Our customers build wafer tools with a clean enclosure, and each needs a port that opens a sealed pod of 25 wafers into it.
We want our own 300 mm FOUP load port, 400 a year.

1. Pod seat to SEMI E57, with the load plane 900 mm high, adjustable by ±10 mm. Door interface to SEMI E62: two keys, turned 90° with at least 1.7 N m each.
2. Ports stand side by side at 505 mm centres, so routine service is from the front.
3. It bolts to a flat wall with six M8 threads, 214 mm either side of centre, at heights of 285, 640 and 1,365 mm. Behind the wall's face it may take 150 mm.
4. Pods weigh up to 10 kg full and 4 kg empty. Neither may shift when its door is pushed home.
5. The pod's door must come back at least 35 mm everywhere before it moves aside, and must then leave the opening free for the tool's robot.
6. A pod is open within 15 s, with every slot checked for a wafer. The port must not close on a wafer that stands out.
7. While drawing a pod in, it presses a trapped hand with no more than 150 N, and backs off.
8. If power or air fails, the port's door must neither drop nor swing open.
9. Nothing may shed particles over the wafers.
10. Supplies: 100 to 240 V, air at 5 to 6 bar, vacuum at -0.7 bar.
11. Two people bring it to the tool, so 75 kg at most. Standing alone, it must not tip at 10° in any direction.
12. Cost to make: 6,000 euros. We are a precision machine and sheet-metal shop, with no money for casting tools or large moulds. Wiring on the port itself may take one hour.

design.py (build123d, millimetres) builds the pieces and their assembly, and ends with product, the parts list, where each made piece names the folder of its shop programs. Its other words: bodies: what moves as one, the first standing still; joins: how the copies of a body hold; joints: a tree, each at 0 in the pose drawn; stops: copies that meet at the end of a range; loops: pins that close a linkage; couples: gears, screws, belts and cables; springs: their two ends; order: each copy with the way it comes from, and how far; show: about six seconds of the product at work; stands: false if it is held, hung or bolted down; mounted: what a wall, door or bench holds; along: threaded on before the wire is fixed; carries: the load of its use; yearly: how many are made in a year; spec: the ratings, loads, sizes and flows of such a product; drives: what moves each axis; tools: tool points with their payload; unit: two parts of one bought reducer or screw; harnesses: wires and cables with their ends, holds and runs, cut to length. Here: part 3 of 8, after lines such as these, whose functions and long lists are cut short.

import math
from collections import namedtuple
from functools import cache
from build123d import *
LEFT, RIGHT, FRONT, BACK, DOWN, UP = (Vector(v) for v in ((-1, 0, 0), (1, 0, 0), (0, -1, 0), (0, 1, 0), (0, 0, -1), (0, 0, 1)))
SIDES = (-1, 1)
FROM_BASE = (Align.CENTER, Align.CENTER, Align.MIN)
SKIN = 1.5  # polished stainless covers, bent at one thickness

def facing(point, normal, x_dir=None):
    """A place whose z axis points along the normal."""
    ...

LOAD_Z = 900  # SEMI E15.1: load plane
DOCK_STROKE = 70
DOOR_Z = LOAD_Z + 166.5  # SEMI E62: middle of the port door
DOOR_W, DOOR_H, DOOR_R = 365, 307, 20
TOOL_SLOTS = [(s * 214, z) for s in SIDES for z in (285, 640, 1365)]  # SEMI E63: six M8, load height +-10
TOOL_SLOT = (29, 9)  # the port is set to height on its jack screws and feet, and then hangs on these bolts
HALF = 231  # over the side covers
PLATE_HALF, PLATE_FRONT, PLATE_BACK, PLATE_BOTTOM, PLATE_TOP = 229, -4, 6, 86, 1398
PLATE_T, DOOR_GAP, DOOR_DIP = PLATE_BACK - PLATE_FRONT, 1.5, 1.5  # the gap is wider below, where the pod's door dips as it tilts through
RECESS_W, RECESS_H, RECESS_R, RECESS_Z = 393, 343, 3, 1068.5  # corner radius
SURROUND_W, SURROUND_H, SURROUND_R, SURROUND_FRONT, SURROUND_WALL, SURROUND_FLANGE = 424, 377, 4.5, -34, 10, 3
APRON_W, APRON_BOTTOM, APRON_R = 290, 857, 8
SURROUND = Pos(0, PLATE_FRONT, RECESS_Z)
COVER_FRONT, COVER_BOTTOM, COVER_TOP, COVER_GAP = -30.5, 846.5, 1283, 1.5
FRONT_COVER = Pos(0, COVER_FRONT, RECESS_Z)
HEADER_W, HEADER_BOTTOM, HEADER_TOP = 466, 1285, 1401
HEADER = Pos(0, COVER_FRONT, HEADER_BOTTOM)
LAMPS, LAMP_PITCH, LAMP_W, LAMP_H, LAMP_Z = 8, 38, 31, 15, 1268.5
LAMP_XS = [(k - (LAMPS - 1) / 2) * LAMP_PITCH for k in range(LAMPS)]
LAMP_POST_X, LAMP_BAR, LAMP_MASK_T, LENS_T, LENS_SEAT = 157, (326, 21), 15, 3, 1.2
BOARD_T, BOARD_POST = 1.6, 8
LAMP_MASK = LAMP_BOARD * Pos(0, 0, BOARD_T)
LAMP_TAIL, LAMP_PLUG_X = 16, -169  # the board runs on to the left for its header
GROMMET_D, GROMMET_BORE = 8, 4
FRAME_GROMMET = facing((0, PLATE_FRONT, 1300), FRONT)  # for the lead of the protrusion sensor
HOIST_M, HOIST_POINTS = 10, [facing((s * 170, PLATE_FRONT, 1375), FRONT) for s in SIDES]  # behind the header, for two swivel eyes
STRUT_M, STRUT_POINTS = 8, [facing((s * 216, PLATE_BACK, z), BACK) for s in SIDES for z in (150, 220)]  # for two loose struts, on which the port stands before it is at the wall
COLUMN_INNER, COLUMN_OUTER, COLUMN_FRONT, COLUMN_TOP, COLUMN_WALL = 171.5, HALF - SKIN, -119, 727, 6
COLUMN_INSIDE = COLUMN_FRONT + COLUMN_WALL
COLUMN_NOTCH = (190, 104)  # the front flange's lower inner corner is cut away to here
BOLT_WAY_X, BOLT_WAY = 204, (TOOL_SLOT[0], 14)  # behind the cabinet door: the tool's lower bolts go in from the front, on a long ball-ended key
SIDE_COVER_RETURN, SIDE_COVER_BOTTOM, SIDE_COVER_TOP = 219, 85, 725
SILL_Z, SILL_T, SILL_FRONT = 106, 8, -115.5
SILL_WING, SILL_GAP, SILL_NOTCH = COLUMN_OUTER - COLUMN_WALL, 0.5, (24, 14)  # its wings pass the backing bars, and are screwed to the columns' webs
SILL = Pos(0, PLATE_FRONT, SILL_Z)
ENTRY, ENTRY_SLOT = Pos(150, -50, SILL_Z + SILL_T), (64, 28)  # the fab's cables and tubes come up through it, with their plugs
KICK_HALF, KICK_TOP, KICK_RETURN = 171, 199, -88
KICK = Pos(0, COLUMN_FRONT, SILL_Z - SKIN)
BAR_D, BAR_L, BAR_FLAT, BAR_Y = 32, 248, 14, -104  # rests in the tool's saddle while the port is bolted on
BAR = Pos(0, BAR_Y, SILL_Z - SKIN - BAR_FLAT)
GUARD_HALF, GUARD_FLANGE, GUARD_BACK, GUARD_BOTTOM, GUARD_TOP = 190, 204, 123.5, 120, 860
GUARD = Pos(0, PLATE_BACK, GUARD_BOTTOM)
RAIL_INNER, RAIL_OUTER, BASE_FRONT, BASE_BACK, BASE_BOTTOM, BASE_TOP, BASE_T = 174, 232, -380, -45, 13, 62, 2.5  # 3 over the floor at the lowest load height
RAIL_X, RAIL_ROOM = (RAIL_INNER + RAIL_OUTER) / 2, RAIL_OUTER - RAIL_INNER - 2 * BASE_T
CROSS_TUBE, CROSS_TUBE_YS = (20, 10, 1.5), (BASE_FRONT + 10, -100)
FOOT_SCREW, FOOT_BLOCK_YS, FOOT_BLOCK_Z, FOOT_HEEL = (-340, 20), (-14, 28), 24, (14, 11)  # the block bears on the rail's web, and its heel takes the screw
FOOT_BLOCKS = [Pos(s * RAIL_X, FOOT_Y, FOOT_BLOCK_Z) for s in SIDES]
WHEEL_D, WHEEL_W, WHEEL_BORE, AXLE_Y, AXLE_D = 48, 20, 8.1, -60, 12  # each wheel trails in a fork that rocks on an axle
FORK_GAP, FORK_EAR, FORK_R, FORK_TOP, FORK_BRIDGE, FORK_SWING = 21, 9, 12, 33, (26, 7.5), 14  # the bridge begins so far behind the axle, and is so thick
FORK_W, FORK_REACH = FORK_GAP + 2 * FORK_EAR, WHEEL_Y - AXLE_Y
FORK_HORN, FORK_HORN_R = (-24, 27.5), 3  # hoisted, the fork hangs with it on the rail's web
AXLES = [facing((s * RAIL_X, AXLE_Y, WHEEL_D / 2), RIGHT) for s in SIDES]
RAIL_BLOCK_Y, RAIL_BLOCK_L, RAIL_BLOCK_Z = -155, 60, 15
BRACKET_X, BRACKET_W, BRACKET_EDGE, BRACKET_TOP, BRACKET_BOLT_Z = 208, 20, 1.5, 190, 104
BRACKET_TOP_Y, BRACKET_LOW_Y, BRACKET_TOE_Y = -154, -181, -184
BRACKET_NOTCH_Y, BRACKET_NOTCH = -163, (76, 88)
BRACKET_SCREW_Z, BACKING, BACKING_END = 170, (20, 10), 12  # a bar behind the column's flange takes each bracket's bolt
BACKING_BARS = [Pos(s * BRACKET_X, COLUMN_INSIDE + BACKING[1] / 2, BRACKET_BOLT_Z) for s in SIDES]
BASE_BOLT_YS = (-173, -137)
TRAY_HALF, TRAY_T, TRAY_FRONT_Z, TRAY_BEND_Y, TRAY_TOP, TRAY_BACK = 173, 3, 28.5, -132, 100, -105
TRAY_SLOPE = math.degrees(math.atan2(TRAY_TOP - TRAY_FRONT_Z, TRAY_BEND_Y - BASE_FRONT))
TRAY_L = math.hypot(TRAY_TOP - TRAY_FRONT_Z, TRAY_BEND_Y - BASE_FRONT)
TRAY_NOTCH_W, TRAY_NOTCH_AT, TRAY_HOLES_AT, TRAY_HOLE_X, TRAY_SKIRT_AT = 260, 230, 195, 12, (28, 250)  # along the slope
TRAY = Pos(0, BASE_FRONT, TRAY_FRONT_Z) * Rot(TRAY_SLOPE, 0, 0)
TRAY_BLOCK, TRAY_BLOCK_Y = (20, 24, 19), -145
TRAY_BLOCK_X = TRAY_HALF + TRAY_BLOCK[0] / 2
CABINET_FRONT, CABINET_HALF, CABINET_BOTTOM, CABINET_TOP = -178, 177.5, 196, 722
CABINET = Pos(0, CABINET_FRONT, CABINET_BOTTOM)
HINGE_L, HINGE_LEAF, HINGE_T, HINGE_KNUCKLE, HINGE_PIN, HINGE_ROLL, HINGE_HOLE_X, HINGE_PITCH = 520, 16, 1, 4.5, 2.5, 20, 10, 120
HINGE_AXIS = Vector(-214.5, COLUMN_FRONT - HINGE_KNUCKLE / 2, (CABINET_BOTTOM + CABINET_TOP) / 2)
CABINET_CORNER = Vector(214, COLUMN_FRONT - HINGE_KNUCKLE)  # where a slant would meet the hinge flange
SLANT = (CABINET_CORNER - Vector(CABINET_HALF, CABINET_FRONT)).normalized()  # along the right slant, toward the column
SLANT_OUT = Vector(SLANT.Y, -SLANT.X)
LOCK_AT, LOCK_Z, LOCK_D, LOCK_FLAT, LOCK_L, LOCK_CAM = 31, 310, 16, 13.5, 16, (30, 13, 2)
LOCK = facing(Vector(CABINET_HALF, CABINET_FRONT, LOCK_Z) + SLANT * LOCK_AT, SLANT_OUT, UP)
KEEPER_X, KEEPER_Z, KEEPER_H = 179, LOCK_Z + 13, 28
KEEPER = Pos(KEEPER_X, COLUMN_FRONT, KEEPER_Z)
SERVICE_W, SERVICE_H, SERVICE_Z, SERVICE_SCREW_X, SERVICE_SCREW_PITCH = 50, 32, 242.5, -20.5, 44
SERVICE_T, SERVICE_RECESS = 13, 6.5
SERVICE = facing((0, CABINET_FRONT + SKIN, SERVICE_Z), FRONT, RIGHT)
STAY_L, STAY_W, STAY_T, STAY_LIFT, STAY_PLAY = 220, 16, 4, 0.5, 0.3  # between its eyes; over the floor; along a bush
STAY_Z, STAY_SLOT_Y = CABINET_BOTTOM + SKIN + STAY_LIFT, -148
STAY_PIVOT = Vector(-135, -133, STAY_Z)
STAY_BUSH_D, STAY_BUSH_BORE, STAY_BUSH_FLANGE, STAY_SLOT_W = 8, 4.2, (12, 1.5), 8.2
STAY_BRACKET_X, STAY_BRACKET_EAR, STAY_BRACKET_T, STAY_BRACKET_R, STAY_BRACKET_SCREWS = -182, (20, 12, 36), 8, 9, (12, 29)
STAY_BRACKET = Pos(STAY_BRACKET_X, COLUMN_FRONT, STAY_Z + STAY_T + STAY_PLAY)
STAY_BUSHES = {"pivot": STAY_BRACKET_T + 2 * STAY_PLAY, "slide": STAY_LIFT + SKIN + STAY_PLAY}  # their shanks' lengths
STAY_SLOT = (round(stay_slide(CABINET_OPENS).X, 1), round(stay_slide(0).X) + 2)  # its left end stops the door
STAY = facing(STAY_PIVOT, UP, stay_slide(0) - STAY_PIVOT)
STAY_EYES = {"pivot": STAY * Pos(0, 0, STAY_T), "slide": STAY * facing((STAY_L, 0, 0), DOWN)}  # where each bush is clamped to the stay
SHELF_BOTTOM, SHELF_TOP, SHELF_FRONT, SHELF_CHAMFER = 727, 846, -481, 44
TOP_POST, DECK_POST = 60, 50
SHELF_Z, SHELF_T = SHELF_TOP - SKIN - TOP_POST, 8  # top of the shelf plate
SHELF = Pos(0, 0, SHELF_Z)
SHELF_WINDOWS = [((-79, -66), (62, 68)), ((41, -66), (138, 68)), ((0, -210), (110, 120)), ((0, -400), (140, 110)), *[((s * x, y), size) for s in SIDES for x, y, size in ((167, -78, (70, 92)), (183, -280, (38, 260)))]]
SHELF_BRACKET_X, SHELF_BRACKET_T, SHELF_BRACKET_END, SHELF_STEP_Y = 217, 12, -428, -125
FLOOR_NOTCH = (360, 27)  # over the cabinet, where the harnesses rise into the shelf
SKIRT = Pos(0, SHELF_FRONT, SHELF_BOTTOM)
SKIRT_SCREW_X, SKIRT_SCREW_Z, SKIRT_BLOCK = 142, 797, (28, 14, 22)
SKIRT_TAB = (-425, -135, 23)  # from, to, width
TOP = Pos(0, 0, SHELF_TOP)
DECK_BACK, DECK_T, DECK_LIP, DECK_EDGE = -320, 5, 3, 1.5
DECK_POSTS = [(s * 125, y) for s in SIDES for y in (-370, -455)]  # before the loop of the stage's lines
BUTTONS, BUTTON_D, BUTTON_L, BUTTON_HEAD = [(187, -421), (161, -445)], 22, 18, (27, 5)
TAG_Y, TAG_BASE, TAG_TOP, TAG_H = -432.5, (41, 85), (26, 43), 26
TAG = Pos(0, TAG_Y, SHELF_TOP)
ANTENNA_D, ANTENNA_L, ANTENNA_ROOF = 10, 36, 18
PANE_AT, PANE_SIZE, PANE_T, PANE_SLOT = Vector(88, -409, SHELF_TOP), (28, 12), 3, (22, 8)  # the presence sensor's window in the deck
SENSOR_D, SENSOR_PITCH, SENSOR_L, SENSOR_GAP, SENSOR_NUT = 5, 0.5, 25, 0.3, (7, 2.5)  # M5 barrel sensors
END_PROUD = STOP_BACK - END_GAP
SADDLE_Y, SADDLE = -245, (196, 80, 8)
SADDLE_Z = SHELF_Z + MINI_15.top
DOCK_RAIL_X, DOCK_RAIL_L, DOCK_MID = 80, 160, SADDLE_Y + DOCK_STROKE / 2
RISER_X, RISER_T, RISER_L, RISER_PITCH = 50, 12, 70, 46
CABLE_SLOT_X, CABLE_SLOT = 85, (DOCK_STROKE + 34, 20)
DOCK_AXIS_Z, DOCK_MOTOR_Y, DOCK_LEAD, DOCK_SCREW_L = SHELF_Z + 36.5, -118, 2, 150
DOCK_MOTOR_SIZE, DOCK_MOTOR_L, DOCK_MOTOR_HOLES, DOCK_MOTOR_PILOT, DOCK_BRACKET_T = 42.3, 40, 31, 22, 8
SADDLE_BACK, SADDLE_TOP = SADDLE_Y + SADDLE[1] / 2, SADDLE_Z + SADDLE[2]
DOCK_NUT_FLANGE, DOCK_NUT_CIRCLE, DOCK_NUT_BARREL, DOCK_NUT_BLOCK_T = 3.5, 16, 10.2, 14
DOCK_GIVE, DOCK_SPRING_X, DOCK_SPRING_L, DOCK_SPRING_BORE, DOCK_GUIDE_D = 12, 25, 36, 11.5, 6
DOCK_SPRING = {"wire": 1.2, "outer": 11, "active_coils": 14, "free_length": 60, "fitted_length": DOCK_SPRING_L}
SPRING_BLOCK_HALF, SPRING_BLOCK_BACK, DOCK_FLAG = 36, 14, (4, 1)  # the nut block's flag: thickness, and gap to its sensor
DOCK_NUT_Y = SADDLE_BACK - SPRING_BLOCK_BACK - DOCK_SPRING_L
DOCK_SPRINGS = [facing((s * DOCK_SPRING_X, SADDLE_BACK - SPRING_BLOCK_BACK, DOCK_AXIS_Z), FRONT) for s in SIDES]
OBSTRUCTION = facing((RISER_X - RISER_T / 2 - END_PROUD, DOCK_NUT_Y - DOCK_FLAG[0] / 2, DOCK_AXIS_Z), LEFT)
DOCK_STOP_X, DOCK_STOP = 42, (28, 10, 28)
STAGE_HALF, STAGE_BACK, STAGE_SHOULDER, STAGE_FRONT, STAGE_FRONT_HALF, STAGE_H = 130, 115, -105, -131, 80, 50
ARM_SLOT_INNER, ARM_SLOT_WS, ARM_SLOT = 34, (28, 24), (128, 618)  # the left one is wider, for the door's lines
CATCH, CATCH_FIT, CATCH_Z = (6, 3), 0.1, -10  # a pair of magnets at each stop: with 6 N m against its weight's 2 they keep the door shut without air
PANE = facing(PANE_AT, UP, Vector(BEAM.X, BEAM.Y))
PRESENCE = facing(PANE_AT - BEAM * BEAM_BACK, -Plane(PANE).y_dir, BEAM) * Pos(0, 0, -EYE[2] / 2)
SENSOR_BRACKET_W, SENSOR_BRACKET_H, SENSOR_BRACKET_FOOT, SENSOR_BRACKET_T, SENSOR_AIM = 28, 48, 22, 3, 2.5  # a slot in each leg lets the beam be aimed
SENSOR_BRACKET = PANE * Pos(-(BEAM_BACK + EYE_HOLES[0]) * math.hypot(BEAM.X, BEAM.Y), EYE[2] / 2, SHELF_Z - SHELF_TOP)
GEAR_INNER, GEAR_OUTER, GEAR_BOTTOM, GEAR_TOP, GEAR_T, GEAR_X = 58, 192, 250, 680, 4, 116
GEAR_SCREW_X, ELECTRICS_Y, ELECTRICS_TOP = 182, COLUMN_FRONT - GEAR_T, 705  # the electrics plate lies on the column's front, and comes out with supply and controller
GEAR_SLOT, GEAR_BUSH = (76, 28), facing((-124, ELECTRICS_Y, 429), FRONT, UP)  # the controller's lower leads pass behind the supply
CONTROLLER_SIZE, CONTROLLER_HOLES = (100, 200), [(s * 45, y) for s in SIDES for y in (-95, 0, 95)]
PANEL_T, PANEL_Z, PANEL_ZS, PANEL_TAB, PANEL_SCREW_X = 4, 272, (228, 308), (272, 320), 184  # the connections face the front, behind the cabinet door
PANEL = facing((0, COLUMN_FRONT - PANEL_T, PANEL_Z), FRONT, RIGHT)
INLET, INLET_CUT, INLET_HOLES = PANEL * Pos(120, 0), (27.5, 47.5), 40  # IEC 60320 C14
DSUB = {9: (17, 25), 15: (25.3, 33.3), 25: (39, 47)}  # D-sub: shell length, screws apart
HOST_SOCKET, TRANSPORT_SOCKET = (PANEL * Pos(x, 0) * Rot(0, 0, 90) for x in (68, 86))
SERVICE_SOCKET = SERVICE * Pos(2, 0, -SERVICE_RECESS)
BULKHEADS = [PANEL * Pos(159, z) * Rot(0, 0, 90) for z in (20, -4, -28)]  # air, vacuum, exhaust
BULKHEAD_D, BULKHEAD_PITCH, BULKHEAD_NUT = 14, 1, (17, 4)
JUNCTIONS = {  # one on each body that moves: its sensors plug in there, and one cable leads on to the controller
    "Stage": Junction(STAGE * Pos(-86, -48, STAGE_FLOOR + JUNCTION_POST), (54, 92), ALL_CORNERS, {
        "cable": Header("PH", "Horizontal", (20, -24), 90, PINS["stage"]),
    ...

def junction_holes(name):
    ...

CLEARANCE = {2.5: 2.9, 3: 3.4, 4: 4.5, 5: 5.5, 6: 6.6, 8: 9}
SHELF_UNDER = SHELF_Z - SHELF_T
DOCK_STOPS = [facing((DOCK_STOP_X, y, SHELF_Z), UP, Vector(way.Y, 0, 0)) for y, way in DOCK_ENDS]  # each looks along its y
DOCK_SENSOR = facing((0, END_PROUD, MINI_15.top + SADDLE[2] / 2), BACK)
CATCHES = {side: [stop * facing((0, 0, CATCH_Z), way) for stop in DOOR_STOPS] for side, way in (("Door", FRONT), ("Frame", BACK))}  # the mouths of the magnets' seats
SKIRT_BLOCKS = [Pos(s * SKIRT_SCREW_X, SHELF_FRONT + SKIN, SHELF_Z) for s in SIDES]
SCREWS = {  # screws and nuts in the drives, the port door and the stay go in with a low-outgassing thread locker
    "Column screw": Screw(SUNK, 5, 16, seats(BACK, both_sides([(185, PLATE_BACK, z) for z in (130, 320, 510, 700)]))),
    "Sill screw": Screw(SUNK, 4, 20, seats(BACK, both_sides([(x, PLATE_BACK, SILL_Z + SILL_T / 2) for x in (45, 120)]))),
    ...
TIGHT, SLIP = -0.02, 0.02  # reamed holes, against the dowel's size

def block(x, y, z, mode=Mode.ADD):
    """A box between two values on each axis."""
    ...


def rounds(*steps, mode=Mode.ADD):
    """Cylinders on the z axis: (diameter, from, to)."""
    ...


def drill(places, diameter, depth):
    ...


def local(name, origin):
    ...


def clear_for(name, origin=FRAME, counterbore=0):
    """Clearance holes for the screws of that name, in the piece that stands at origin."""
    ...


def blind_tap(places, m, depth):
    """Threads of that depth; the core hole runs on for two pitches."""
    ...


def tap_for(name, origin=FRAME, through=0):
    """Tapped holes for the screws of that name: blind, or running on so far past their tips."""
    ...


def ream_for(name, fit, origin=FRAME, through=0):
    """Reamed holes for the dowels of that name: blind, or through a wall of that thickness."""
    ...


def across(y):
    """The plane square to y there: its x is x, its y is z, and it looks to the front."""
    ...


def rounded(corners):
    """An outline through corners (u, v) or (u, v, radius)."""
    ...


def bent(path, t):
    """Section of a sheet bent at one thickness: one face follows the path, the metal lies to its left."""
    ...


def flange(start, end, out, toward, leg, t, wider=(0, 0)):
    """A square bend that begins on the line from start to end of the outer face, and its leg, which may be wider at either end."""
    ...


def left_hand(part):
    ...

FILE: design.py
# ================================================================ frame and covers
def make_frame_plate():
    with BuildPart() as plate:
        with BuildSketch(across(PLATE_BACK)):
            with Locations((0, (PLATE_BOTTOM + PLATE_TOP) / 2)):
                RectangleRounded(2 * PLATE_HALF, PLATE_TOP - PLATE_BOTTOM, 3)
            with Locations((0, DOOR_Z - DOOR_DIP / 2)):
                RectangleRounded(DOOR_W + 2 * DOOR_GAP, DOOR_H + 2 * DOOR_GAP + DOOR_DIP, DOOR_R + DOOR_GAP, mode=Mode.SUBTRACT)
            for s, wide in zip(SIDES, ARM_SLOT_WS):  # for the cheeks and the door's lines
                with Locations((s * (ARM_SLOT_INNER + wide / 2), sum(ARM_SLOT) / 2)):
                    RectangleRounded(wide, ARM_SLOT[1] - ARM_SLOT[0], 5, mode=Mode.SUBTRACT)
            with Locations(*TOOL_SLOTS):
                SlotOverall(*TOOL_SLOT, rotation=90, mode=Mode.SUBTRACT)
        extrude(amount=PLATE_T)
        drill([FRAME_GROMMET], GROMMET_D, PLATE_T)
        drill(HOIST_POINTS, HOIST_M, PLATE_T)
        drill(STRUT_POINTS, STRUT_M, PLATE_T)
        drill(CATCHES["Frame"], CATCH[0] + CATCH_FIT, CATCH[1] + CATCH_FIT)
        with BuildSketch(across(0)):  # the recess floor, flush with the port door
            with Locations((0, RECESS_Z)):
                RectangleRounded(RECESS_W, RECESS_H, RECESS_R)
        extrude(amount=-PLATE_FRONT, mode=Mode.SUBTRACT)
        for name in ("Column screw", "Sill screw", "Surround screw", "Shelf bracket screw", "Shelf edge screw"):
            clear_for(name)
        for name in ("Cover standoff", "Lamp standoff", "Guard screw", "Protrusion sensor screw", "Lift rail screw", "Lift stop screw", "Support screw", "Screw base screw", "Chain screw", "Lamp clip screw", "Frame mount screw", "Frame earth screw"):
            tap_for(name, through=6)
        for name in ("Lift rail dowel", "Screw base dowel"):
            ream_for(name, TIGHT, through=PLATE_T)
    return plate.part


def make_port_surround():
    depth, apron = PLATE_FRONT - SURROUND_FRONT, APRON_BOTTOM - RECESS_Z
    with BuildPart() as surround:
        with BuildSketch(across(0)):
            RectangleRounded(RECESS_W + 2 * SURROUND_WALL, RECESS_H + 2 * SURROUND_WALL, SURROUND_R)
        extrude(amount=depth)
        with BuildSketch(across(SURROUND_FLANGE - depth)):
            x, z, a = SURROUND_W / 2, SURROUND_H / 2, APRON_W / 2
            half = [(a, apron, APRON_R), (a, -z, SURROUND_R), (x, -z, SURROUND_R), (x, z, SURROUND_R)]
            add(rounded(half + [(-u, v, r) for u, v, r in half[::-1]]))
        extrude(amount=SURROUND_FLANGE)
        with BuildSketch(across(0)):
            RectangleRounded(RECESS_W, RECESS_H, RECESS_R)
        extrude(amount=depth, mode=Mode.SUBTRACT)
        tap_for("Surround screw", SURROUND)
    return surround.part


def make_front_cover():
    back, gap = PLATE_BACK - COVER_FRONT, COVER_GAP
    with BuildPart() as cover:
        with BuildSketch(Plane.XY.offset(COVER_BOTTOM - RECESS_Z)):
            add(bent([(-HALF, back), (-HALF, 0), (HALF, 0), (HALF, back)], SKIN))
        extrude(amount=COVER_TOP - COVER_BOTTOM)
        with BuildSketch(across(SKIN)):
            x, z, a = SURROUND_W / 2 + gap, SURROUND_H / 2 + gap, APRON_W / 2 + gap
            half = [(a, APRON_BOTTOM - RECESS_Z - gap, APRON_R + gap), (a, -z, SURROUND_R - gap), (x, -z, SURROUND_R + gap), (x, z, SURROUND_R + gap)]
            add(rounded(half + [(-u, v, r) for u, v, r in half[::-1]]))
            with Locations(*[(x, LAMP_Z - RECESS_Z) for x in LAMP_XS]):
                RectangleRounded(LAMP_W, LAMP_H, 1)
        extrude(amount=SKIN, mode=Mode.SUBTRACT)
        clear_for("Cover screw", FRONT_COVER)
    return cover.part


def make_header_cover():
    x, z, depth, close = HEADER_W / 2 - 2 * SKIN, HEADER_TOP - HEADER_BOTTOM - 2 * SKIN, PLATE_BACK - COVER_FRONT, SKIN - 0.2
    with BuildPart() as cover:
        block((-x, x), (0, SKIN), (0, z))
        add(flange((-x, 0, z), (x, 0, z), UP, BACK, depth, SKIN, (close, close)))
        for s in SIDES:
            add(flange((s * x, 0, 0), (s * x, 0, z), RIGHT * s, BACK, depth, SKIN, (0, close)))
        clear_for("Cover screw", HEADER)
    return cover.part


def make_lamp_board():
    """Carries the eight status lamps."""
    with BuildPart() as board:
        with BuildSketch():
            with Locations((-LAMP_TAIL / 2, 0)):
                RectangleRounded(LAMP_BAR[0] + LAMP_TAIL, LAMP_BAR[1], 2)
            with Locations(*[(s * LAMP_POST_X, 0) for s in SIDES]):
                Circle(1.6, mode=Mode.SUBTRACT)
        extrude(amount=BOARD_T)
    return board.part


def make_lamp_mask():  # keeps each lamp's light to its own lens
    with BuildPart() as mask:
        with BuildSketch():
            RectangleRounded(*LAMP_BAR, 2)
            with GridLocations(LAMP_PITCH, 0, LAMPS, 1):
                RectangleRounded(LAMP_W - 4, LAMP_H - 4, 3, mode=Mode.SUBTRACT)
        extrude(amount=LAMP_MASK_T)
        with BuildSketch(Plane.XY.offset(LAMP_MASK_T)):
            with GridLocations(LAMP_PITCH, 0, LAMPS, 1):
                RectangleRounded(LAMP_W, LAMP_H, 1.5)
        extrude(amount=-LENS_SEAT, mode=Mode.SUBTRACT)
        clear_for("Lamp screw", LAMP_MASK, counterbore=LAMP_MASK_T)
    return mask.part


def make_lamp_lens():
    with BuildPart() as lens:
        with BuildSketch():
            RectangleRounded(LAMP_W - 0.4, LAMP_H - 0.4, 1.5)
        extrude(amount=LENS_T)
    return lens.part


def column_place(side):
    return Pos(side * COLUMN_OUTER, PLATE_FRONT, PLATE_BOTTOM)


def make_column(side):
    """A channel that opens toward the lift."""
    inner, front, wall, place = side * (COLUMN_INNER - COLUMN_OUTER), COLUMN_FRONT - PLATE_FRONT, COLUMN_WALL, column_place(side)
    bolts = [(x - side * COLUMN_OUTER, z - PLATE_BOTTOM) for x, z in TOOL_SLOTS if x * side > 0 and z < COLUMN_TOP]
    with BuildPart() as column:
        with BuildSketch():
            add(rounded([(inner, 0), (0, 0, 2), (0, front, 2), (inner, front), (inner, front + wall), (-side * wall, front + wall, 2), (-side * wall, -wall, 2), (inner, -wall)]))
        extrude(amount=COLUMN_TOP - PLATE_BOTTOM)
        with BuildSketch(across(front + wall)):
            with Locations((inner, 0)):
                RectangleRounded(2 * (COLUMN_NOTCH[0] - COLUMN_INNER), 2 * (COLUMN_NOTCH[1] - PLATE_BOTTOM), 4)
        extrude(amount=wall, mode=Mode.SUBTRACT)
        with BuildSketch(across(0)):
            with Locations(*bolts):
                SlotOverall(*TOOL_SLOT, rotation=90)
        extrude(amount=wall, mode=Mode.SUBTRACT)
        with BuildSketch(across(front + wall)):
            with Locations(*[(side * (BOLT_WAY_X - COLUMN_OUTER), z) for _, z in bolts]):
                SlotOverall(*BOLT_WAY, rotation=90)
        extrude(amount=wall, mode=Mode.SUBTRACT)
        for name in ("Column screw", "Side cover screw", "Interlock screw", "Electrics plate screw", "Panel screw"):
            tap_for(name, place, through=2)
        for name in ("Bracket bolt", "Bracket top screw", "Hinge screw", "Keeper screw", "Stay bracket screw", "Pneumatics plate screw", "Sill wing screw", "Hinge clip standoff"):
            clear_for(name, place)
    return column.part


def make_column_left():
    return make_column(-1)


def make_column_right():
    return make_column(1)


def make_side_cover_right():
    front, place = COLUMN_FRONT - SKIN - PLATE_BACK, Pos(HALF, PLATE_BACK, SIDE_COVER_BOTTOM)
    with BuildPart() as cover:
        with BuildSketch():
            add(bent([(SIDE_COVER_RETURN - HALF, front), (0, front), (0, 0)], SKIN))
        extrude(amount=SIDE_COVER_TOP - SIDE_COVER_BOTTOM)
        block((-SKIN, 0), (COVER_FRONT - PLATE_BACK, 0), (0, SHELF_TOP - SIDE_COVER_BOTTOM))  # the strip behind the shelf's skirt
        clear_for("Side cover screw", place)
    return cover.part


def make_side_cover_left():
    return left_hand(make_side_cover_right())

def make_sill():  # closes the cabinet below, and leads the mounting bar's and the jack screws' loads into the columns
    x, back, front = SILL_WING, -COLUMN_WALL - SILL_GAP, COLUMN_INSIDE + SILL_GAP - PLATE_FRONT
    notch_x, notch_y, neck = BRACKET_X - SILL_NOTCH[0] / 2, front + SILL_NOTCH[1], COLUMN_INNER - 2
    half = [(neck, 0), (neck, back, 3), (x, back, 3), (x, notch_y, 3), (notch_x, notch_y, 3), (notch_x, front, 3), (neck, front, 3), (neck, SILL_FRONT - PLATE_FRONT)]
    with BuildPart() as sill:
        with BuildSketch():
            add(rounded(half + [(-u, *rest) for u, *rest in half[::-1]]))
        extrude(amount=SILL_T)
        with BuildSketch(Plane(SILL.inverse() * ENTRY)):
            SlotOverall(*ENTRY_SLOT, rotation=90)
        extrude(amount=-SILL_T, mode=Mode.SUBTRACT)
        with BuildSketch():  # the tool's air leaves downward
            with Locations((30, -55)):
                with GridLocations(20, 0, 8, 1):
                    SlotOverall(50, 8, rotation=90)
        extrude(amount=SILL_T, mode=Mode.SUBTRACT)
        tap_for("Sill screw", SILL)
        tap_for("Sill wing screw", SILL)
        for name in ("Kick panel screw", "Jack screw", "Sill mount screw"):
            tap_for(name, SILL, through=3)
        clear_for("Mounting bar screw", SILL)
        clear_for("Earth screw", SILL)
    return sill.part


def make_kick_panel():
    with BuildPart() as panel:
        with BuildSketch(Plane.YZ):
            add(bent([(0, KICK_TOP - SILL_Z + SKIN), (0, 0), (KICK_RETURN - COLUMN_FRONT, 0)], SKIN))
        extrude(amount=KICK_HALF, both=True)
        clear_for("Kick panel screw", KICK)
        clear_for("Mounting bar screw", KICK)
    return panel.part


def make_mounting_bar():
    with BuildPart() as bar:
        Cylinder(BAR_D / 2, BAR_L, rotation=(0, 90, 0))
        chamfer(bar.edges().filter_by(GeomType.CIRCLE), 1)
        block((-BAR_L, BAR_L), (-BAR_D, BAR_D), (BAR_FLAT, BAR_D), Mode.SUBTRACT)
        tap_for("Mounting bar screw", BAR)
    return bar.part


def make_rear_guard():  # surrounds the lowered door on the tool side
    half = [(GUARD_FLANGE, SKIN), (GUARD_HALF, SKIN), (GUARD_HALF, GUARD_BACK - PLATE_BACK)]
    with BuildPart() as guard:
        with BuildSketch():
            add(bent(half + [(-x, y) for x, y in half[::-1]], SKIN))
        extrude(amount=GUARD_TOP - GUARD_BOTTOM)
        clear_for("Guard screw", GUARD)
    return guard.part


# ================================================================ base
def make_base_rail_right():
    t, place = BASE_T, Pos(RAIL_X, BASE_FRONT, BASE_TOP)
    x, length, high, close = RAIL_ROOM / 2 - t, BASE_BACK - BASE_FRONT, BASE_TOP - BASE_BOTTOM, t - 0.2
    with BuildPart() as rail:
        block((-x, x), (2 * t, length), (-t, 0))
        add(flange((-x, 2 * t, 0), (x, 2 * t, 0), FRONT, DOWN, high, t, (2 * t, 2 * t)))
        for s in SIDES:
            add(flange((s * x, 2 * t, 0), (s * x, length, 0), RIGHT * s, DOWN, high, t, (close, 0)))
        for name in ("Base bolt", "Tray block screw", "Rail block screw", "Foot block screw", "Axle screw"):
            clear_for(name, place)
    return rail.part


def make_base_rail_left():
    return left_hand(make_base_rail_right())


def make_cross_tube():
    wide, high, wall = CROSS_TUBE
    with BuildPart() as tube:
        with BuildSketch(Plane.YZ):
            RectangleRounded(wide, high, 2)
            RectangleRounded(wide - 2 * wall, high - 2 * wall, 2 - wall, mode=Mode.SUBTRACT)
        extrude(amount=RAIL_INNER, both=True)
    return tube.part


def make_rail_block_right():  # fills the rail under the base bracket
    place = Pos(RAIL_X, RAIL_BLOCK_Y, RAIL_BLOCK_Z)
    with BuildPart() as filler:
        Box(RAIL_ROOM, RAIL_BLOCK_L, BASE_TOP - BASE_T - RAIL_BLOCK_Z, align=FROM_BASE)
        chamfer(filler.edges().filter_by(Axis.Y).group_by(Axis.Z)[-1], 2)
        clear_for("Base bolt", place, counterbore=BASE_TOP)
        clear_for("Tray block screw", place, counterbore=BASE_TOP)
        tap_for("Rail block screw", place)
    return filler.part


def make_rail_block_left():
    return left_hand(make_rail_block_right())


def make_foot_block():  # takes a levelling foot; tapped on both sides, it fits either rail
    x, (heel, drop) = RAIL_ROOM / 2, FOOT_HEEL
    with BuildPart() as filler:
        block((-x, x), FOOT_BLOCK_YS, (0, BASE_TOP - BASE_T - FOOT_BLOCK_Z))
        chamfer(filler.edges().filter_by(Axis.Y).group_by(Axis.Z)[-1], 2)
        block((-x, x), (heel, FOOT_BLOCK_YS[1]), (-drop, 0))
        drill([facing((0, 0, 0), DOWN)], 8, 20)
        drill([facing((0, 0, 20), DOWN)], 9, BASE_TOP)  # the stud's end runs free
        for place in FOOT_BLOCKS:
            tap_for("Foot block screw", place)
    return filler.part


def make_axle():  # the wheel's fork rocks between its collar and the sleeve
    with BuildPart() as axle:
        rounds((AXLE_D - 0.1, -RAIL_ROOM / 2, RAIL_ROOM / 2), (AXLE_D + 4, FORK_W / 2 + 0.3, RAIL_ROOM / 2))
        tap_for("Axle screw", AXLES[1])
    return axle.part


def make_axle_sleeve():
    with BuildPart() as sleeve:
        rounds((AXLE_D + 4, -RAIL_ROOM / 2, -FORK_W / 2 - 0.3))
        Hole(AXLE_D / 2, RAIL_ROOM)
    return sleeve.part


def make_wheel():
    with BuildPart() as wheel:
        Cylinder(WHEEL_D / 2, WHEEL_W)
        fillet(wheel.edges().filter_by(GeomType.CIRCLE), 3)
        Hole(WHEEL_BORE / 2)
    return wheel.part


def make_wheel_fork():  # the jack screw stands on its bridge
    r, end, (bridge, thick) = FORK_R, FORK_REACH + FORK_R, FORK_BRIDGE
    nose, horn = FORK_HORN[0] - FORK_HORN_R, FORK_HORN[1] + FORK_HORN_R
    with BuildPart() as fork:
        with BuildSketch(Plane.YZ):
            add(rounded([(-r, -r, 10), (end, -r, 10), (end, FORK_TOP, 2), (bridge, FORK_TOP, 2), (r + 4, r, 10), (nose + 9, r, 9), (nose + 9, horn, 2), (nose, horn, FORK_HORN_R), (nose, r, 10)]))
            Circle(AXLE_D / 2, mode=Mode.SUBTRACT)
        extrude(amount=FORK_W / 2, both=True)
        with BuildSketch(Plane.XY.offset(-r)):
            with Locations((0, r + 2)):
                RectangleRounded(FORK_GAP, end, 6.5, align=(Align.CENTER, Align.MIN))
        extrude(amount=r + FORK_TOP - thick, mode=Mode.SUBTRACT)
        drill([facing((0, FORK_REACH, 0), LEFT)], 8, FORK_W)  # the shoulder screw: reamed on the right, tapped on the left
        drill([facing((0, FORK_REACH, 0), RIGHT)], 6, FORK_W)
    return fork.part


def make_base_bracket():
    place = Pos(BRACKET_X, COLUMN_FRONT, BASE_TOP)
    toe, under = BRACKET_NOTCH
    side_view = [(COLUMN_FRONT, BASE_TOP), (BRACKET_TOE_Y, BASE_TOP), (BRACKET_TOE_Y, toe, 2), (BRACKET_NOTCH_Y, toe, 3), (BRACKET_NOTCH_Y, under, 3),
                 (BRACKET_LOW_Y, under, 2), (BRACKET_TOP_Y, BRACKET_TOP, 10), (COLUMN_FRONT, BRACKET_TOP)]
    with BuildPart() as bracket:
        with BuildSketch(Plane.YZ):
            add(rounded([(y - COLUMN_FRONT, z - BASE_TOP, *r) for y, z, *r in side_view]))
        extrude(amount=BRACKET_W / 2, both=True)
        fillet(bracket.faces().filter_by(Axis.X).edges(), BRACKET_EDGE)
        clear_for("Bracket bolt", place, counterbore=35)
        tap_for("Bracket top screw", place)
        drill([facing((0, BASE_BOLT_YS[0] - COLUMN_FRONT, 0), DOWN)], CLEARANCE[6], toe - BASE_TOP)  # the toe's bolt takes a nut
        blind_tap([facing((0, BASE_BOLT_YS[1] - COLUMN_FRONT, 0), DOWN)], 6, 25)
    return bracket.part


def make_backing_bar():  # the bracket's top screw keeps it from turning with the bolt
    wide, thick = BACKING
    with BuildPart() as bar:
        block((-wide / 2, wide / 2), (-thick / 2, thick / 2), (-BACKING_END, BRACKET_SCREW_Z - BRACKET_BOLT_Z + BACKING_END))
        tap_for("Bracket bolt", BACKING_BARS[1], through=1)
        clear_for("Bracket top screw", BACKING_BARS[1])
    return bar.part


def make_tray_block_right():
    place = Pos(TRAY_BLOCK_X, TRAY_BLOCK_Y, BASE_TOP)
    with BuildPart() as lug:
        Box(*TRAY_BLOCK, align=FROM_BASE)
        fillet(lug.edges().filter_by(Axis.X).group_by(Axis.Z)[-1], 3)
        tap_for("Tray block screw", place)
        tap_for("Tray screw", place, through=TRAY_BLOCK[0])
    return lug.part


def make_tray_block_left():
    return left_hand(make_tray_block_right())


def make_tray():
    """Drawn on its sloping face; the two tabs at the rear lie level."""
    t, slope, tab = TRAY_T, math.radians(TRAY_SLOPE), TRAY_BACK - TRAY_BEND_Y
    x, (start, end) = TRAY_HALF - 2 * t, TRAY_SKIRT_AT
    with BuildPart() as tray:
        with BuildSketch(Plane.YZ):
            add(bent([(TRAY_L + tab * math.cos(slope), -tab * math.sin(slope)), (TRAY_L, 0), (0, 0)], t))
        extrude(amount=x, both=True)
        block((-TRAY_HALF, TRAY_HALF), (0, start - t), (-t, 0))
        for s in SIDES:
            add(flange((s * x, start, 0), (s * x, end, 0), RIGHT * s, DOWN, 40, t))
        with BuildSketch(Plane.YZ):  # the skirts taper toward the front
            Polygon((start, -14), (start + 100, -40), (start, -40), align=None)
        extrude(amount=TRAY_HALF, both=True, mode=Mode.SUBTRACT)
        with BuildSketch():
            with Locations((0, TRAY_NOTCH_AT)):
                RectangleRounded(TRAY_NOTCH_W, 100, 4, align=(Align.CENTER, Align.MIN))
            with Locations(*[(s * TRAY_HOLE_X, TRAY_HOLES_AT) for s in SIDES]):
                Circle(3)
        extrude(amount=-20, mode=Mode.SUBTRACT)
        clear_for("Tray screw", TRAY)
    return tray.part


# ================================================================ cabinet door
def make_cabinet_door():
    x, y = CABINET_CORNER.X, CABINET_CORNER.Y - CABINET_FRONT
    edge = (COLUMN_FRONT - CABINET_FRONT - SKIN * SLANT.X) / SLANT.Y  # the free edge shuts against the right column
    with BuildPart() as door:
        with BuildSketch():
            add(bent([(HINGE_AXIS.X + HINGE_LEAF + 3, y), (-x, y), (-CABINET_HALF, 0), (CABINET_HALF, 0), (CABINET_HALF + edge * SLANT.X, edge * SLANT.Y)], SKIN))
        extrude(amount=CABINET_TOP - CABINET_BOTTOM)
        with BuildSketch(Plane(CABINET.inverse() * SERVICE)):
            RectangleRounded(SERVICE_W, SERVICE_H, 2)
        extrude(amount=SKIN, mode=Mode.SUBTRACT)
        with BuildSketch(Plane(CABINET.inverse() * LOCK)):
            Circle(LOCK_D / 2 + 0.1)
            Rectangle(2 * LOCK_D, LOCK_FLAT + 0.2, mode=Mode.INTERSECT)
        extrude(amount=-SKIN, mode=Mode.SUBTRACT)
        clear_for("Service screw", CABINET)
    return door.part


def make_cabinet_floor():  # welded into the door's lower end
    x, depth = CABINET_HALF - SKIN * (1 - SLANT.X) / SLANT.Y, CABINET_CORNER.Y - CABINET_FRONT - 4 * SKIN
    spread = depth * SLANT.X / SLANT.Y
    with BuildPart() as floor:
        with BuildSketch():
            add(rounded([(-x, 0, SKIN), (x, 0, SKIN), (x + spread, depth), (-x - spread, depth)]))
            with Locations((sum(STAY_SLOT) / 2, STAY_SLOT_Y - CABINET_FRONT - SKIN)):
                SlotCenterToCenter(STAY_SLOT[1] - STAY_SLOT[0], STAY_SLOT_W, mode=Mode.SUBTRACT)
        extrude(amount=SKIN)
    return floor.part


def make_cabinet_stay():  # stops the cabinet door short of the side cover
    with BuildPart() as stay:
        with BuildSketch():
            with Locations((STAY_L / 2, 0)):
                SlotCenterToCenter(STAY_L, STAY_W)
        extrude(amount=STAY_T)
        for eye in STAY_EYES:
            tap_for(f"Stay {eye} screw", STAY, through=1)
    return stay.part


def make_stay_bracket():  # its tongue reaches from the left column to the stay's pivot
    (wide, thick, high), (x, y, _), r = STAY_BRACKET_EAR, STAY_PIVOT - STAY_BRACKET.position, STAY_BRACKET_R
    with BuildPart() as bracket:
        with BuildSketch():
            add(rounded([(-wide / 2, 0), (-wide / 2, -thick), (wide / 2, y - r, 10), (x + r, y - r, r), (x + r, 0, r)]))
            with Locations((x, y)):
                Circle(STAY_BUSH_D / 2, mode=Mode.SUBTRACT)
        extrude(amount=STAY_BRACKET_T)
        Box(wide, thick, high, align=(Align.CENTER, Align.MAX, Align.MIN))
        tap_for("Stay bracket screw", STAY_BRACKET, through=thick)
    return bracket.part


def make_stay_bush(eye):  # its shank stands on the stay
    length, (flange_d, thick) = STAY_BUSHES[eye], STAY_BUSH_FLANGE
    with BuildPart() as bush:
        rounds((STAY_BUSH_D - 0.06, 0, length), (flange_d, length, length + thick))
        Hole(STAY_BUSH_BORE / 2)
    return bush.part


def make_stay_pivot_bush():
    return make_stay_bush("pivot")


def make_stay_slide_bush():
    return make_stay_bush("slide")


def make_lock_keeper():  # the lock's cam turns behind its finger
    def at(along, deep):
        point = LOCK.position + SLANT * along - SLANT_OUT * deep - KEEPER.position
        return point.X, point.Y

    with BuildPart() as keeper:
        with BuildSketch():
            add(rounded([(-6, 0), (-6, -11), (*at(15, LOCK_L), 3), at(-8, LOCK_L), at(-8, LOCK_L - 8), (*at(22, LOCK_L - 8), 3), (at(22, LOCK_L - 8)[0], 0)]))
        extrude(amount=KEEPER_H)
        tap_for("Keeper screw", KEEPER)
    return keeper.part


def make_service_holder():
    with BuildPart() as holder:
        with BuildSketch():
            RectangleRounded(SERVICE_W + 6, SERVICE_SCREW_PITCH + 11, 3)
        extrude(amount=-SERVICE_T)
        with BuildSketch():  # the recess leaves a rib at its left
            with Locations((2.5, 0)):
                RectangleRounded(SERVICE_W - 5, SERVICE_H, 2)
        extrude(amount=-SERVICE_RECESS, mode=Mode.SUBTRACT)
        with BuildSketch(Plane(SERVICE.inverse() * SERVICE_SOCKET)):
            RectangleRounded(DSUB[15][0] + 3, 11, 2)
        extrude(amount=-SERVICE_T, mode=Mode.SUBTRACT)
        tap_for("Service screw", SERVICE, through=4)
        tap_for("Service socket screw", SERVICE, through=2)
    return holder.part


def gear_place(side):
    return Pos(side * GEAR_X, ELECTRICS_Y if side < 0 else COLUMN_INSIDE, GEAR_BOTTOM)


def make_electrics_plate():  # carries supply and controller behind the cabinet door
    with BuildPart() as plate:
        with BuildSketch(across(GEAR_T)):
            with Locations((GEAR_X - GEAR_OUTER, 0)):
                RectangleRounded(GEAR_OUTER - GEAR_INNER, ELECTRICS_TOP - GEAR_BOTTOM, 4, align=Align.MIN)
        extrude(amount=GEAR_T)
        with BuildSketch(Plane(gear_place(-1).inverse() * GEAR_BUSH)):
            SlotOverall(*GEAR_SLOT, rotation=90)
        extrude(amount=-GEAR_T, mode=Mode.SUBTRACT)
        clear_for("Supply screw", gear_place(-1))
        clear_for("Electrics plate screw", gear_place(-1))
        for name in ("Controller standoff", "Supply clip screw", "Hinge clip standoff", "Electrics mount screw", "Drop mount screw"):
            tap_for(name, gear_place(-1), through=1)
    return plate.part


def make_connection_panel():  # carries the mains inlet with its switch and fuse, both sockets and the three unions
    (low, high), (tab_low, tab_high), edge = (z - PANEL_Z for z in PANEL_ZS), (z - PANEL_Z for z in PANEL_TAB), COLUMN_INNER - 0.5
    with BuildPart() as panel:
        with BuildSketch():
            add(rounded([(GEAR_INNER, low, 4), (edge, low, 4), (edge, tab_low, 2), (GEAR_OUTER, tab_low, 4), (GEAR_OUTER, tab_high, 4), (150, tab_high, 4), (138, high, 4), (GEAR_INNER, high, 4)]))
            for place, size in ((INLET, INLET_CUT), (HOST_SOCKET, (DSUB[9][0] + 3, 11)), (TRANSPORT_SOCKET, (DSUB[25][0] + 3, 11))):
                with Locations(PANEL.inverse() * place):
                    RectangleRounded(*size, 2, mode=Mode.SUBTRACT)
        extrude(amount=-PANEL_T)
        drill([PANEL.inverse() * place for place in BULKHEADS], BULKHEAD_D + 0.2, PANEL_T)
        clear_for("Panel screw", PANEL)
        for name in ("Inlet screw", "Socket screw", "Panel mount screw", "Mains clip standoff"):
            tap_for(name, PANEL, through=1)
    return panel.part


def make_pneumatics_plate():  # carries the air service unit, valves and vacuum switch
    with BuildPart() as plate:
        with BuildSketch(across(GEAR_T)):
            with Locations((GEAR_INNER - GEAR_X, KEEPER_Z + KEEPER_H + 8 - GEAR_BOTTOM)):
                RectangleRounded(GEAR_OUTER - GEAR_INNER, GEAR_TOP - KEEPER_Z - KEEPER_H - 8, 4, align=Align.MIN)
        extrude(amount=GEAR_T)
        for name in ("Pneumatics plate screw", "Air unit screw", "Pneumatics mount screw"):
            tap_for(name, gear_place(1), through=1)
    return plate.part


def make_controller_board():  # processor, motor drivers, valve outputs, sensor inputs and ports
    with BuildPart() as board:
        with BuildSketch():
            RectangleRounded(*CONTROLLER_SIZE, 2)
            with Locations(*CONTROLLER_HOLES):
                Circle(1.6, mode=Mode.SUBTRACT)
        extrude(amount=BOARD_T)
    return board.part


def make_junction_board(name):
    with BuildPart() as board:
        with BuildSketch():
            RectangleRounded(*JUNCTIONS[name].size, 2)
            with Locations(*junction_holes(name)):
                Circle(1.6, mode=Mode.SUBTRACT)
        extrude(amount=BOARD_T)
    return board.part


def make_stage_board():
    return make_junction_board("Stage")


def make_tilt_board():
    return make_junction_board("Tilt")


def make_door_board():
    return make_junction_board("Door")


# ================================================================ shelf
def shelf_outline(back, grow, radius):
    """The shelf's plan from y = back forward, grown at the front and sides."""
    x, y, chamfer_leg = HALF + grow, SHELF_FRONT - grow, SHELF_CHAMFER + grow * (2 - math.sqrt(2))
    half = [(x, back, radius), (x, y + chamfer_leg, radius), (x - chamfer_leg, y, radius)]
    return rounded(half + [(-u, v, r) for u, v, r in half[::-1]])


def make_shelf_bracket():  # stands on the column's top
    place, high = Pos(SHELF_BRACKET_X, PLATE_FRONT, COLUMN_TOP), SHELF_UNDER - COLUMN_TOP
    step, end = SHELF_STEP_Y - PLATE_FRONT, SHELF_BRACKET_END - PLATE_FRONT
    with BuildPart() as bracket:
        with BuildSketch(Plane.YZ):
            add(rounded([(0, 0), (step + 3, 0), (step, SKIN), (end, SKIN), (end, high), (0, high)]))
            with Locations((-216, high / 2), (-336, high / 2)):
                SlotOverall(96, 26, mode=Mode.SUBTRACT)
        extrude(amount=SHELF_BRACKET_T / 2, both=True)
        for name in ("Shelf bracket screw", "Shelf plate screw", "Shelf floor screw"):
            tap_for(name, place)
        ream_for("Shelf dowel", TIGHT, place)
    return bracket.part


def make_shelf_plate():  # carries the dock drive
    with BuildPart() as plate:
        with BuildSketch():
            add(shelf_outline(PLATE_FRONT, -3, 3))
            for centre, size in SHELF_WINDOWS:
                with Locations(centre):
                    RectangleRounded(*size, 10, mode=Mode.SUBTRACT)
        extrude(amount=-SHELF_T)
        for name in ("Shelf plate screw", "Skirt block screw", "Deck screw", "Dock bracket screw", "Dock stop screw"):
            clear_for(name, SHELF)
        tap_for("Shelf edge screw", SHELF)
        for name in ("Top standoff", "Top rest", "Dock rail screw", "Sensor bracket screw", "Shelf mount screw", "Under mount screw", "Loop clip standoff"):
            tap_for(name, SHELF, through=3)
        for name, fit in (("Shelf dowel", SLIP), ("Dock rail dowel", TIGHT), ("Dock bracket dowel", TIGHT)):
            ream_for(name, fit, SHELF, through=SHELF_T)
    return plate.part


def make_sensor_bracket():  # aims the presence sensor
    with BuildPart() as bracket:
        with BuildSketch(Plane.YZ):
            add(bent([(0, SENSOR_BRACKET_H), (0, 0), (SENSOR_BRACKET_FOOT, 0)], SENSOR_BRACKET_T))
        extrude(amount=SENSOR_BRACKET_W / 2, both=True)
        for name, way in (("Sensor bracket screw", BACK), ("Presence sensor screw", Plane(SENSOR_BRACKET.inverse() * PRESENCE).x_dir)):
            clear_for(name, SENSOR_BRACKET)
            seat, size = max(local(name, SENSOR_BRACKET), key=lambda place: place.position.X), CLEARANCE[SCREWS[name].m]
            with BuildSketch(Plane(origin=seat.position, x_dir=way, z_dir=Plane(seat).z_dir)):
                SlotCenterToCenter(SENSOR_AIM, size)
            extrude(amount=-SCREWS[name].length, mode=Mode.SUBTRACT)
    return bracket.part


def make_skirt_block():
    with BuildPart() as lug:
        Box(*SKIRT_BLOCK, align=(Align.CENTER, Align.MIN, Align.MIN))
        tap_for("Skirt block screw", SKIRT_BLOCKS[1])
        tap_for("Skirt screw", SKIRT_BLOCKS[1], through=8)
    return lug.part


def make_shelf_skirt():
    back, high, (start, end, tab) = COVER_FRONT - 0.5 - SHELF_FRONT, SHELF_TOP - SHELF_BOTTOM, SKIRT_TAB
    half = [(HALF - SHELF_CHAMFER, 0), (HALF, SHELF_CHAMFER), (HALF, back)]
    start, end = start - SHELF_FRONT, end - SHELF_FRONT
    with BuildPart() as skirt:
        with BuildSketch():
            add(bent([(-x, y) for x, y in half[::-1]] + half, SKIN))
        extrude(amount=high)
        block((-HALF, HALF), (0, DECK_BACK + 0.5 - SHELF_FRONT), (high - DECK_T, high), Mode.SUBTRACT)  # the deck lies in this step
        block((-HALF, HALF), (start - SKIN, end + SKIN), (0, 2 * SKIN), Mode.SUBTRACT)  # relief beside the tabs
        for s in SIDES:
            add(flange((s * HALF, start, 2 * SKIN), (s * HALF, end, 2 * SKIN), DOWN, LEFT * s, tab, SKIN))
        clear_for("Skirt screw", SKIRT)
        clear_for("Shelf floor screw", SKIRT)
    return skirt.part


def make_shelf_floor():
    with BuildPart() as floor:
        with BuildSketch():
            add(shelf_outline(SHELF_STEP_Y, -6, 3))
            with Locations((0, SHELF_STEP_Y)):
                RectangleRounded(FLOOR_NOTCH[0], 2 * FLOOR_NOTCH[1], 10, mode=Mode.SUBTRACT)
        extrude(amount=-SKIN)
        clear_for("Shelf floor screw", Pos(0, 0, SHELF_BOTTOM))
    return floor.part


def make_shelf_top():
    x, back = HALF - SKIN - 0.3, COVER_FRONT + 2.5
    with BuildPart() as top:
        with BuildSketch(across(back)):
            add(bent([(x, -15), (x, 0), (-x, 0), (-x, -15)], SKIN))
        extrude(amount=back - DECK_BACK - 0.5)
        with BuildSketch():  # the stage covers these slots at both ends of its stroke
            with Locations(*[(s * RISER_X, DOCK_MID) for s in SIDES]):
                RectangleRounded(RISER_T + 4, RISER_L + DOCK_STROKE + 6, 3)
            with Locations((CABLE_SLOT_X, DOCK_MID)):
                SlotOverall(*CABLE_SLOT, rotation=90)
        extrude(amount=-SKIN, mode=Mode.SUBTRACT)
        clear_for("Top screw", TOP)
    return top.part


def make_deck():
    with BuildPart() as deck:
        with BuildSketch():
            add(shelf_outline(DECK_BACK, DECK_LIP, 6))
        extrude(amount=-DECK_T)
        fillet(deck.faces().sort_by(Axis.Z)[-1].edges(), DECK_EDGE)
        with BuildSketch():  # two ribs take the standoffs
            with Locations(*[(x, (DECK_POSTS[0][1] + DECK_POSTS[1][1]) / 2) for x in {x for x, _ in DECK_POSTS}]):
                SlotCenterToCenter(DECK_POSTS[0][1] - DECK_POSTS[1][1], 16, rotation=90)
        extrude(amount=SHELF_Z + DECK_POST - SHELF_TOP)
        drill([Pos(s * x, y) for s in SIDES for x, y in BUTTONS], BUTTON_D + 0.2, DECK_T)
        drill([Pos(0, TAG_Y)], GROMMET_D, DECK_T)
        for size, deep in ((PANE_SIZE, PANE_T), (PANE_SLOT, DECK_T)):  # the window's seat, and the way of the beam
            with BuildSketch(Plane(TOP.inverse() * PANE)):
                SlotOverall(*size)
            extrude(amount=-deep, mode=Mode.SUBTRACT)
        tap_for("Deck standoff", TOP)
        clear_for("Tag screw", TOP)
    return deck.part


def make_sensor_window():
    """Dark acrylic that passes the presence sensor's red light."""
    with BuildPart() as pane:
        with BuildSketch():
            SlotOverall(PANE_SIZE[0] - 0.3, PANE_SIZE[1] - 0.3)
        extrude(amount=-PANE_T)
    return pane.part


def make_tag_housing():
    """Holds the antenna that reads the pod's tag."""
    with BuildPart() as housing:
        with BuildSketch():
            RectangleRounded(*TAG_BASE, 3)
        with BuildSketch(Plane.XY.offset(TAG_H)):
            RectangleRounded(*TAG_TOP, 3)
        loft(ruled=True)
        fillet(housing.faces().sort_by(Axis.Z)[-1].edges(), 2)
        with BuildSketch():
            RectangleRounded(ANTENNA_D + 4, ANTENNA_L + 4, 4)
        extrude(amount=ANTENNA_ROOF, mode=Mode.SUBTRACT)
        tap_for("Tag screw", TAG)
    return housing.part


# ================================================================ dock drive
def make_saddle():
    place = Pos(0, SADDLE_Y, SADDLE_Z)
    with BuildPart() as saddle:
        with BuildSketch():
            RectangleRounded(*SADDLE[:2], 4)
        extrude(amount=SADDLE[2])
        clear_for("Saddle screw", place, counterbore=4)
        clear_for("Riser screw", place)
        for name in ("Spring block screw", "Saddle clip screw"):
            tap_for(name, place, through=4)
        ream_for("Riser dowel", TIGHT, place, through=SADDLE[2])
    return saddle.part


def make_stage_riser():
    """The right one holds the obstruction sensor."""
    place = Pos(RISER_X, SADDLE_Y, SADDLE_TOP)
    with BuildPart() as riser:
        with BuildSketch():
            RectangleRounded(RISER_T, RISER_L, 2)
        extrude(amount=LOAD_Z - STAGE_H - SADDLE_TOP)
        tap_for("Riser screw", place)
        tap_for("Stage screw", place)
        drill([place.inverse() * OBSTRUCTION], SENSOR_D, END_PROUD + RISER_T)
        ream_for("Riser dowel", SLIP, place)
        ream_for("Stage dowel", TIGHT, place)
    return riser.part

def make_dock_nut_block():
    """It slides on two shoulder screws, and its flag leaves the obstruction sensor as the springs give."""
    place, (thick, gap) = Pos(0, DOCK_NUT_Y, DOCK_AXIS_Z), DOCK_FLAG
    x, flag, half = DOCK_SPRING_X + 7, OBSTRUCTION.position.X - gap, DOCK_AXIS_Z - SADDLE_TOP - 1
    with BuildPart() as holder:
        block((-x, x), (-DOCK_NUT_BLOCK_T, 0), (-half, half))
        block((x, flag), (-thick, 0), (-half, half))
        drill([facing((0, 0, 0), BACK)], DOCK_NUT_BARREL + 0.2, DOCK_NUT_BLOCK_T)
        drill([facing((s * DOCK_SPRING_X, 0, 0), BACK) for s in SIDES], DOCK_GUIDE_D + 0.2, DOCK_NUT_BLOCK_T)
        tap_for("Dock nut screw", place)
    return holder.part


def make_dock_spring_block():
    """Its two bores hold the springs, and its front stops the nut block."""
    place, axis, deep = Pos(0, SADDLE_BACK, SADDLE_TOP), DOCK_AXIS_Z - SADDLE_TOP, DOCK_SPRING_L - DOCK_GIVE
    seats_at = [place.inverse() * spring for spring in DOCK_SPRINGS]
    with BuildPart() as holder:
        block((-SPRING_BLOCK_HALF, SPRING_BLOCK_HALF), (-SPRING_BLOCK_BACK - deep, 0), (0, 2 * axis))
        with BuildSketch():  # room for the nut's flange
            with Locations((0, -SPRING_BLOCK_BACK)):
                RectangleRounded(28, 2 * deep, 6.5, align=(Align.CENTER, Align.MAX))
        extrude(amount=2 * axis, mode=Mode.SUBTRACT)
        block((-6, 6), (-SPRING_BLOCK_BACK, 0), (axis - 5, 2 * axis), Mode.SUBTRACT)  # the lead screw comes in from above
        drill([seat * Pos(0, 0, deep) for seat in seats_at], DOCK_SPRING_BORE, deep)
        drill(seats_at, 5, SPRING_BLOCK_BACK)
        clear_for("Spring block screw", place)
    return holder.part


def make_dock_spring():
    with BuildPart() as spring:
        rounds((DOCK_SPRING["outer"], 0, DOCK_SPRING_L))
        Hole(DOCK_SPRING["outer"] / 2 - DOCK_SPRING["wire"])
    return spring.part


def make_dock_motor_bracket():
    place, axis = Pos(0, DOCK_MOTOR_Y, SHELF_Z), DOCK_AXIS_Z - SHELF_Z
    with BuildPart() as bracket:
        block((-24, 24), (-DOCK_BRACKET_T, 0), (0, axis + 21))
        drill([facing((0, 0, axis), BACK)], DOCK_MOTOR_PILOT + 0.1, DOCK_BRACKET_T)
        clear_for("Dock motor screw", place, counterbore=4)
        tap_for("Dock bracket screw", place)
        ream_for("Dock bracket dowel", SLIP, place)
    return bracket.part


def make_dock_stop():
    with BuildPart() as stop:
        Box(*DOCK_STOP, align=(Align.CENTER, Align.MAX, Align.MIN))
        drill([DOCK_SENSOR], SENSOR_D, END_PROUD + DOCK_STOP[1])
        tap_for("Dock stop screw", DOCK_STOPS[0])
    return stop.part
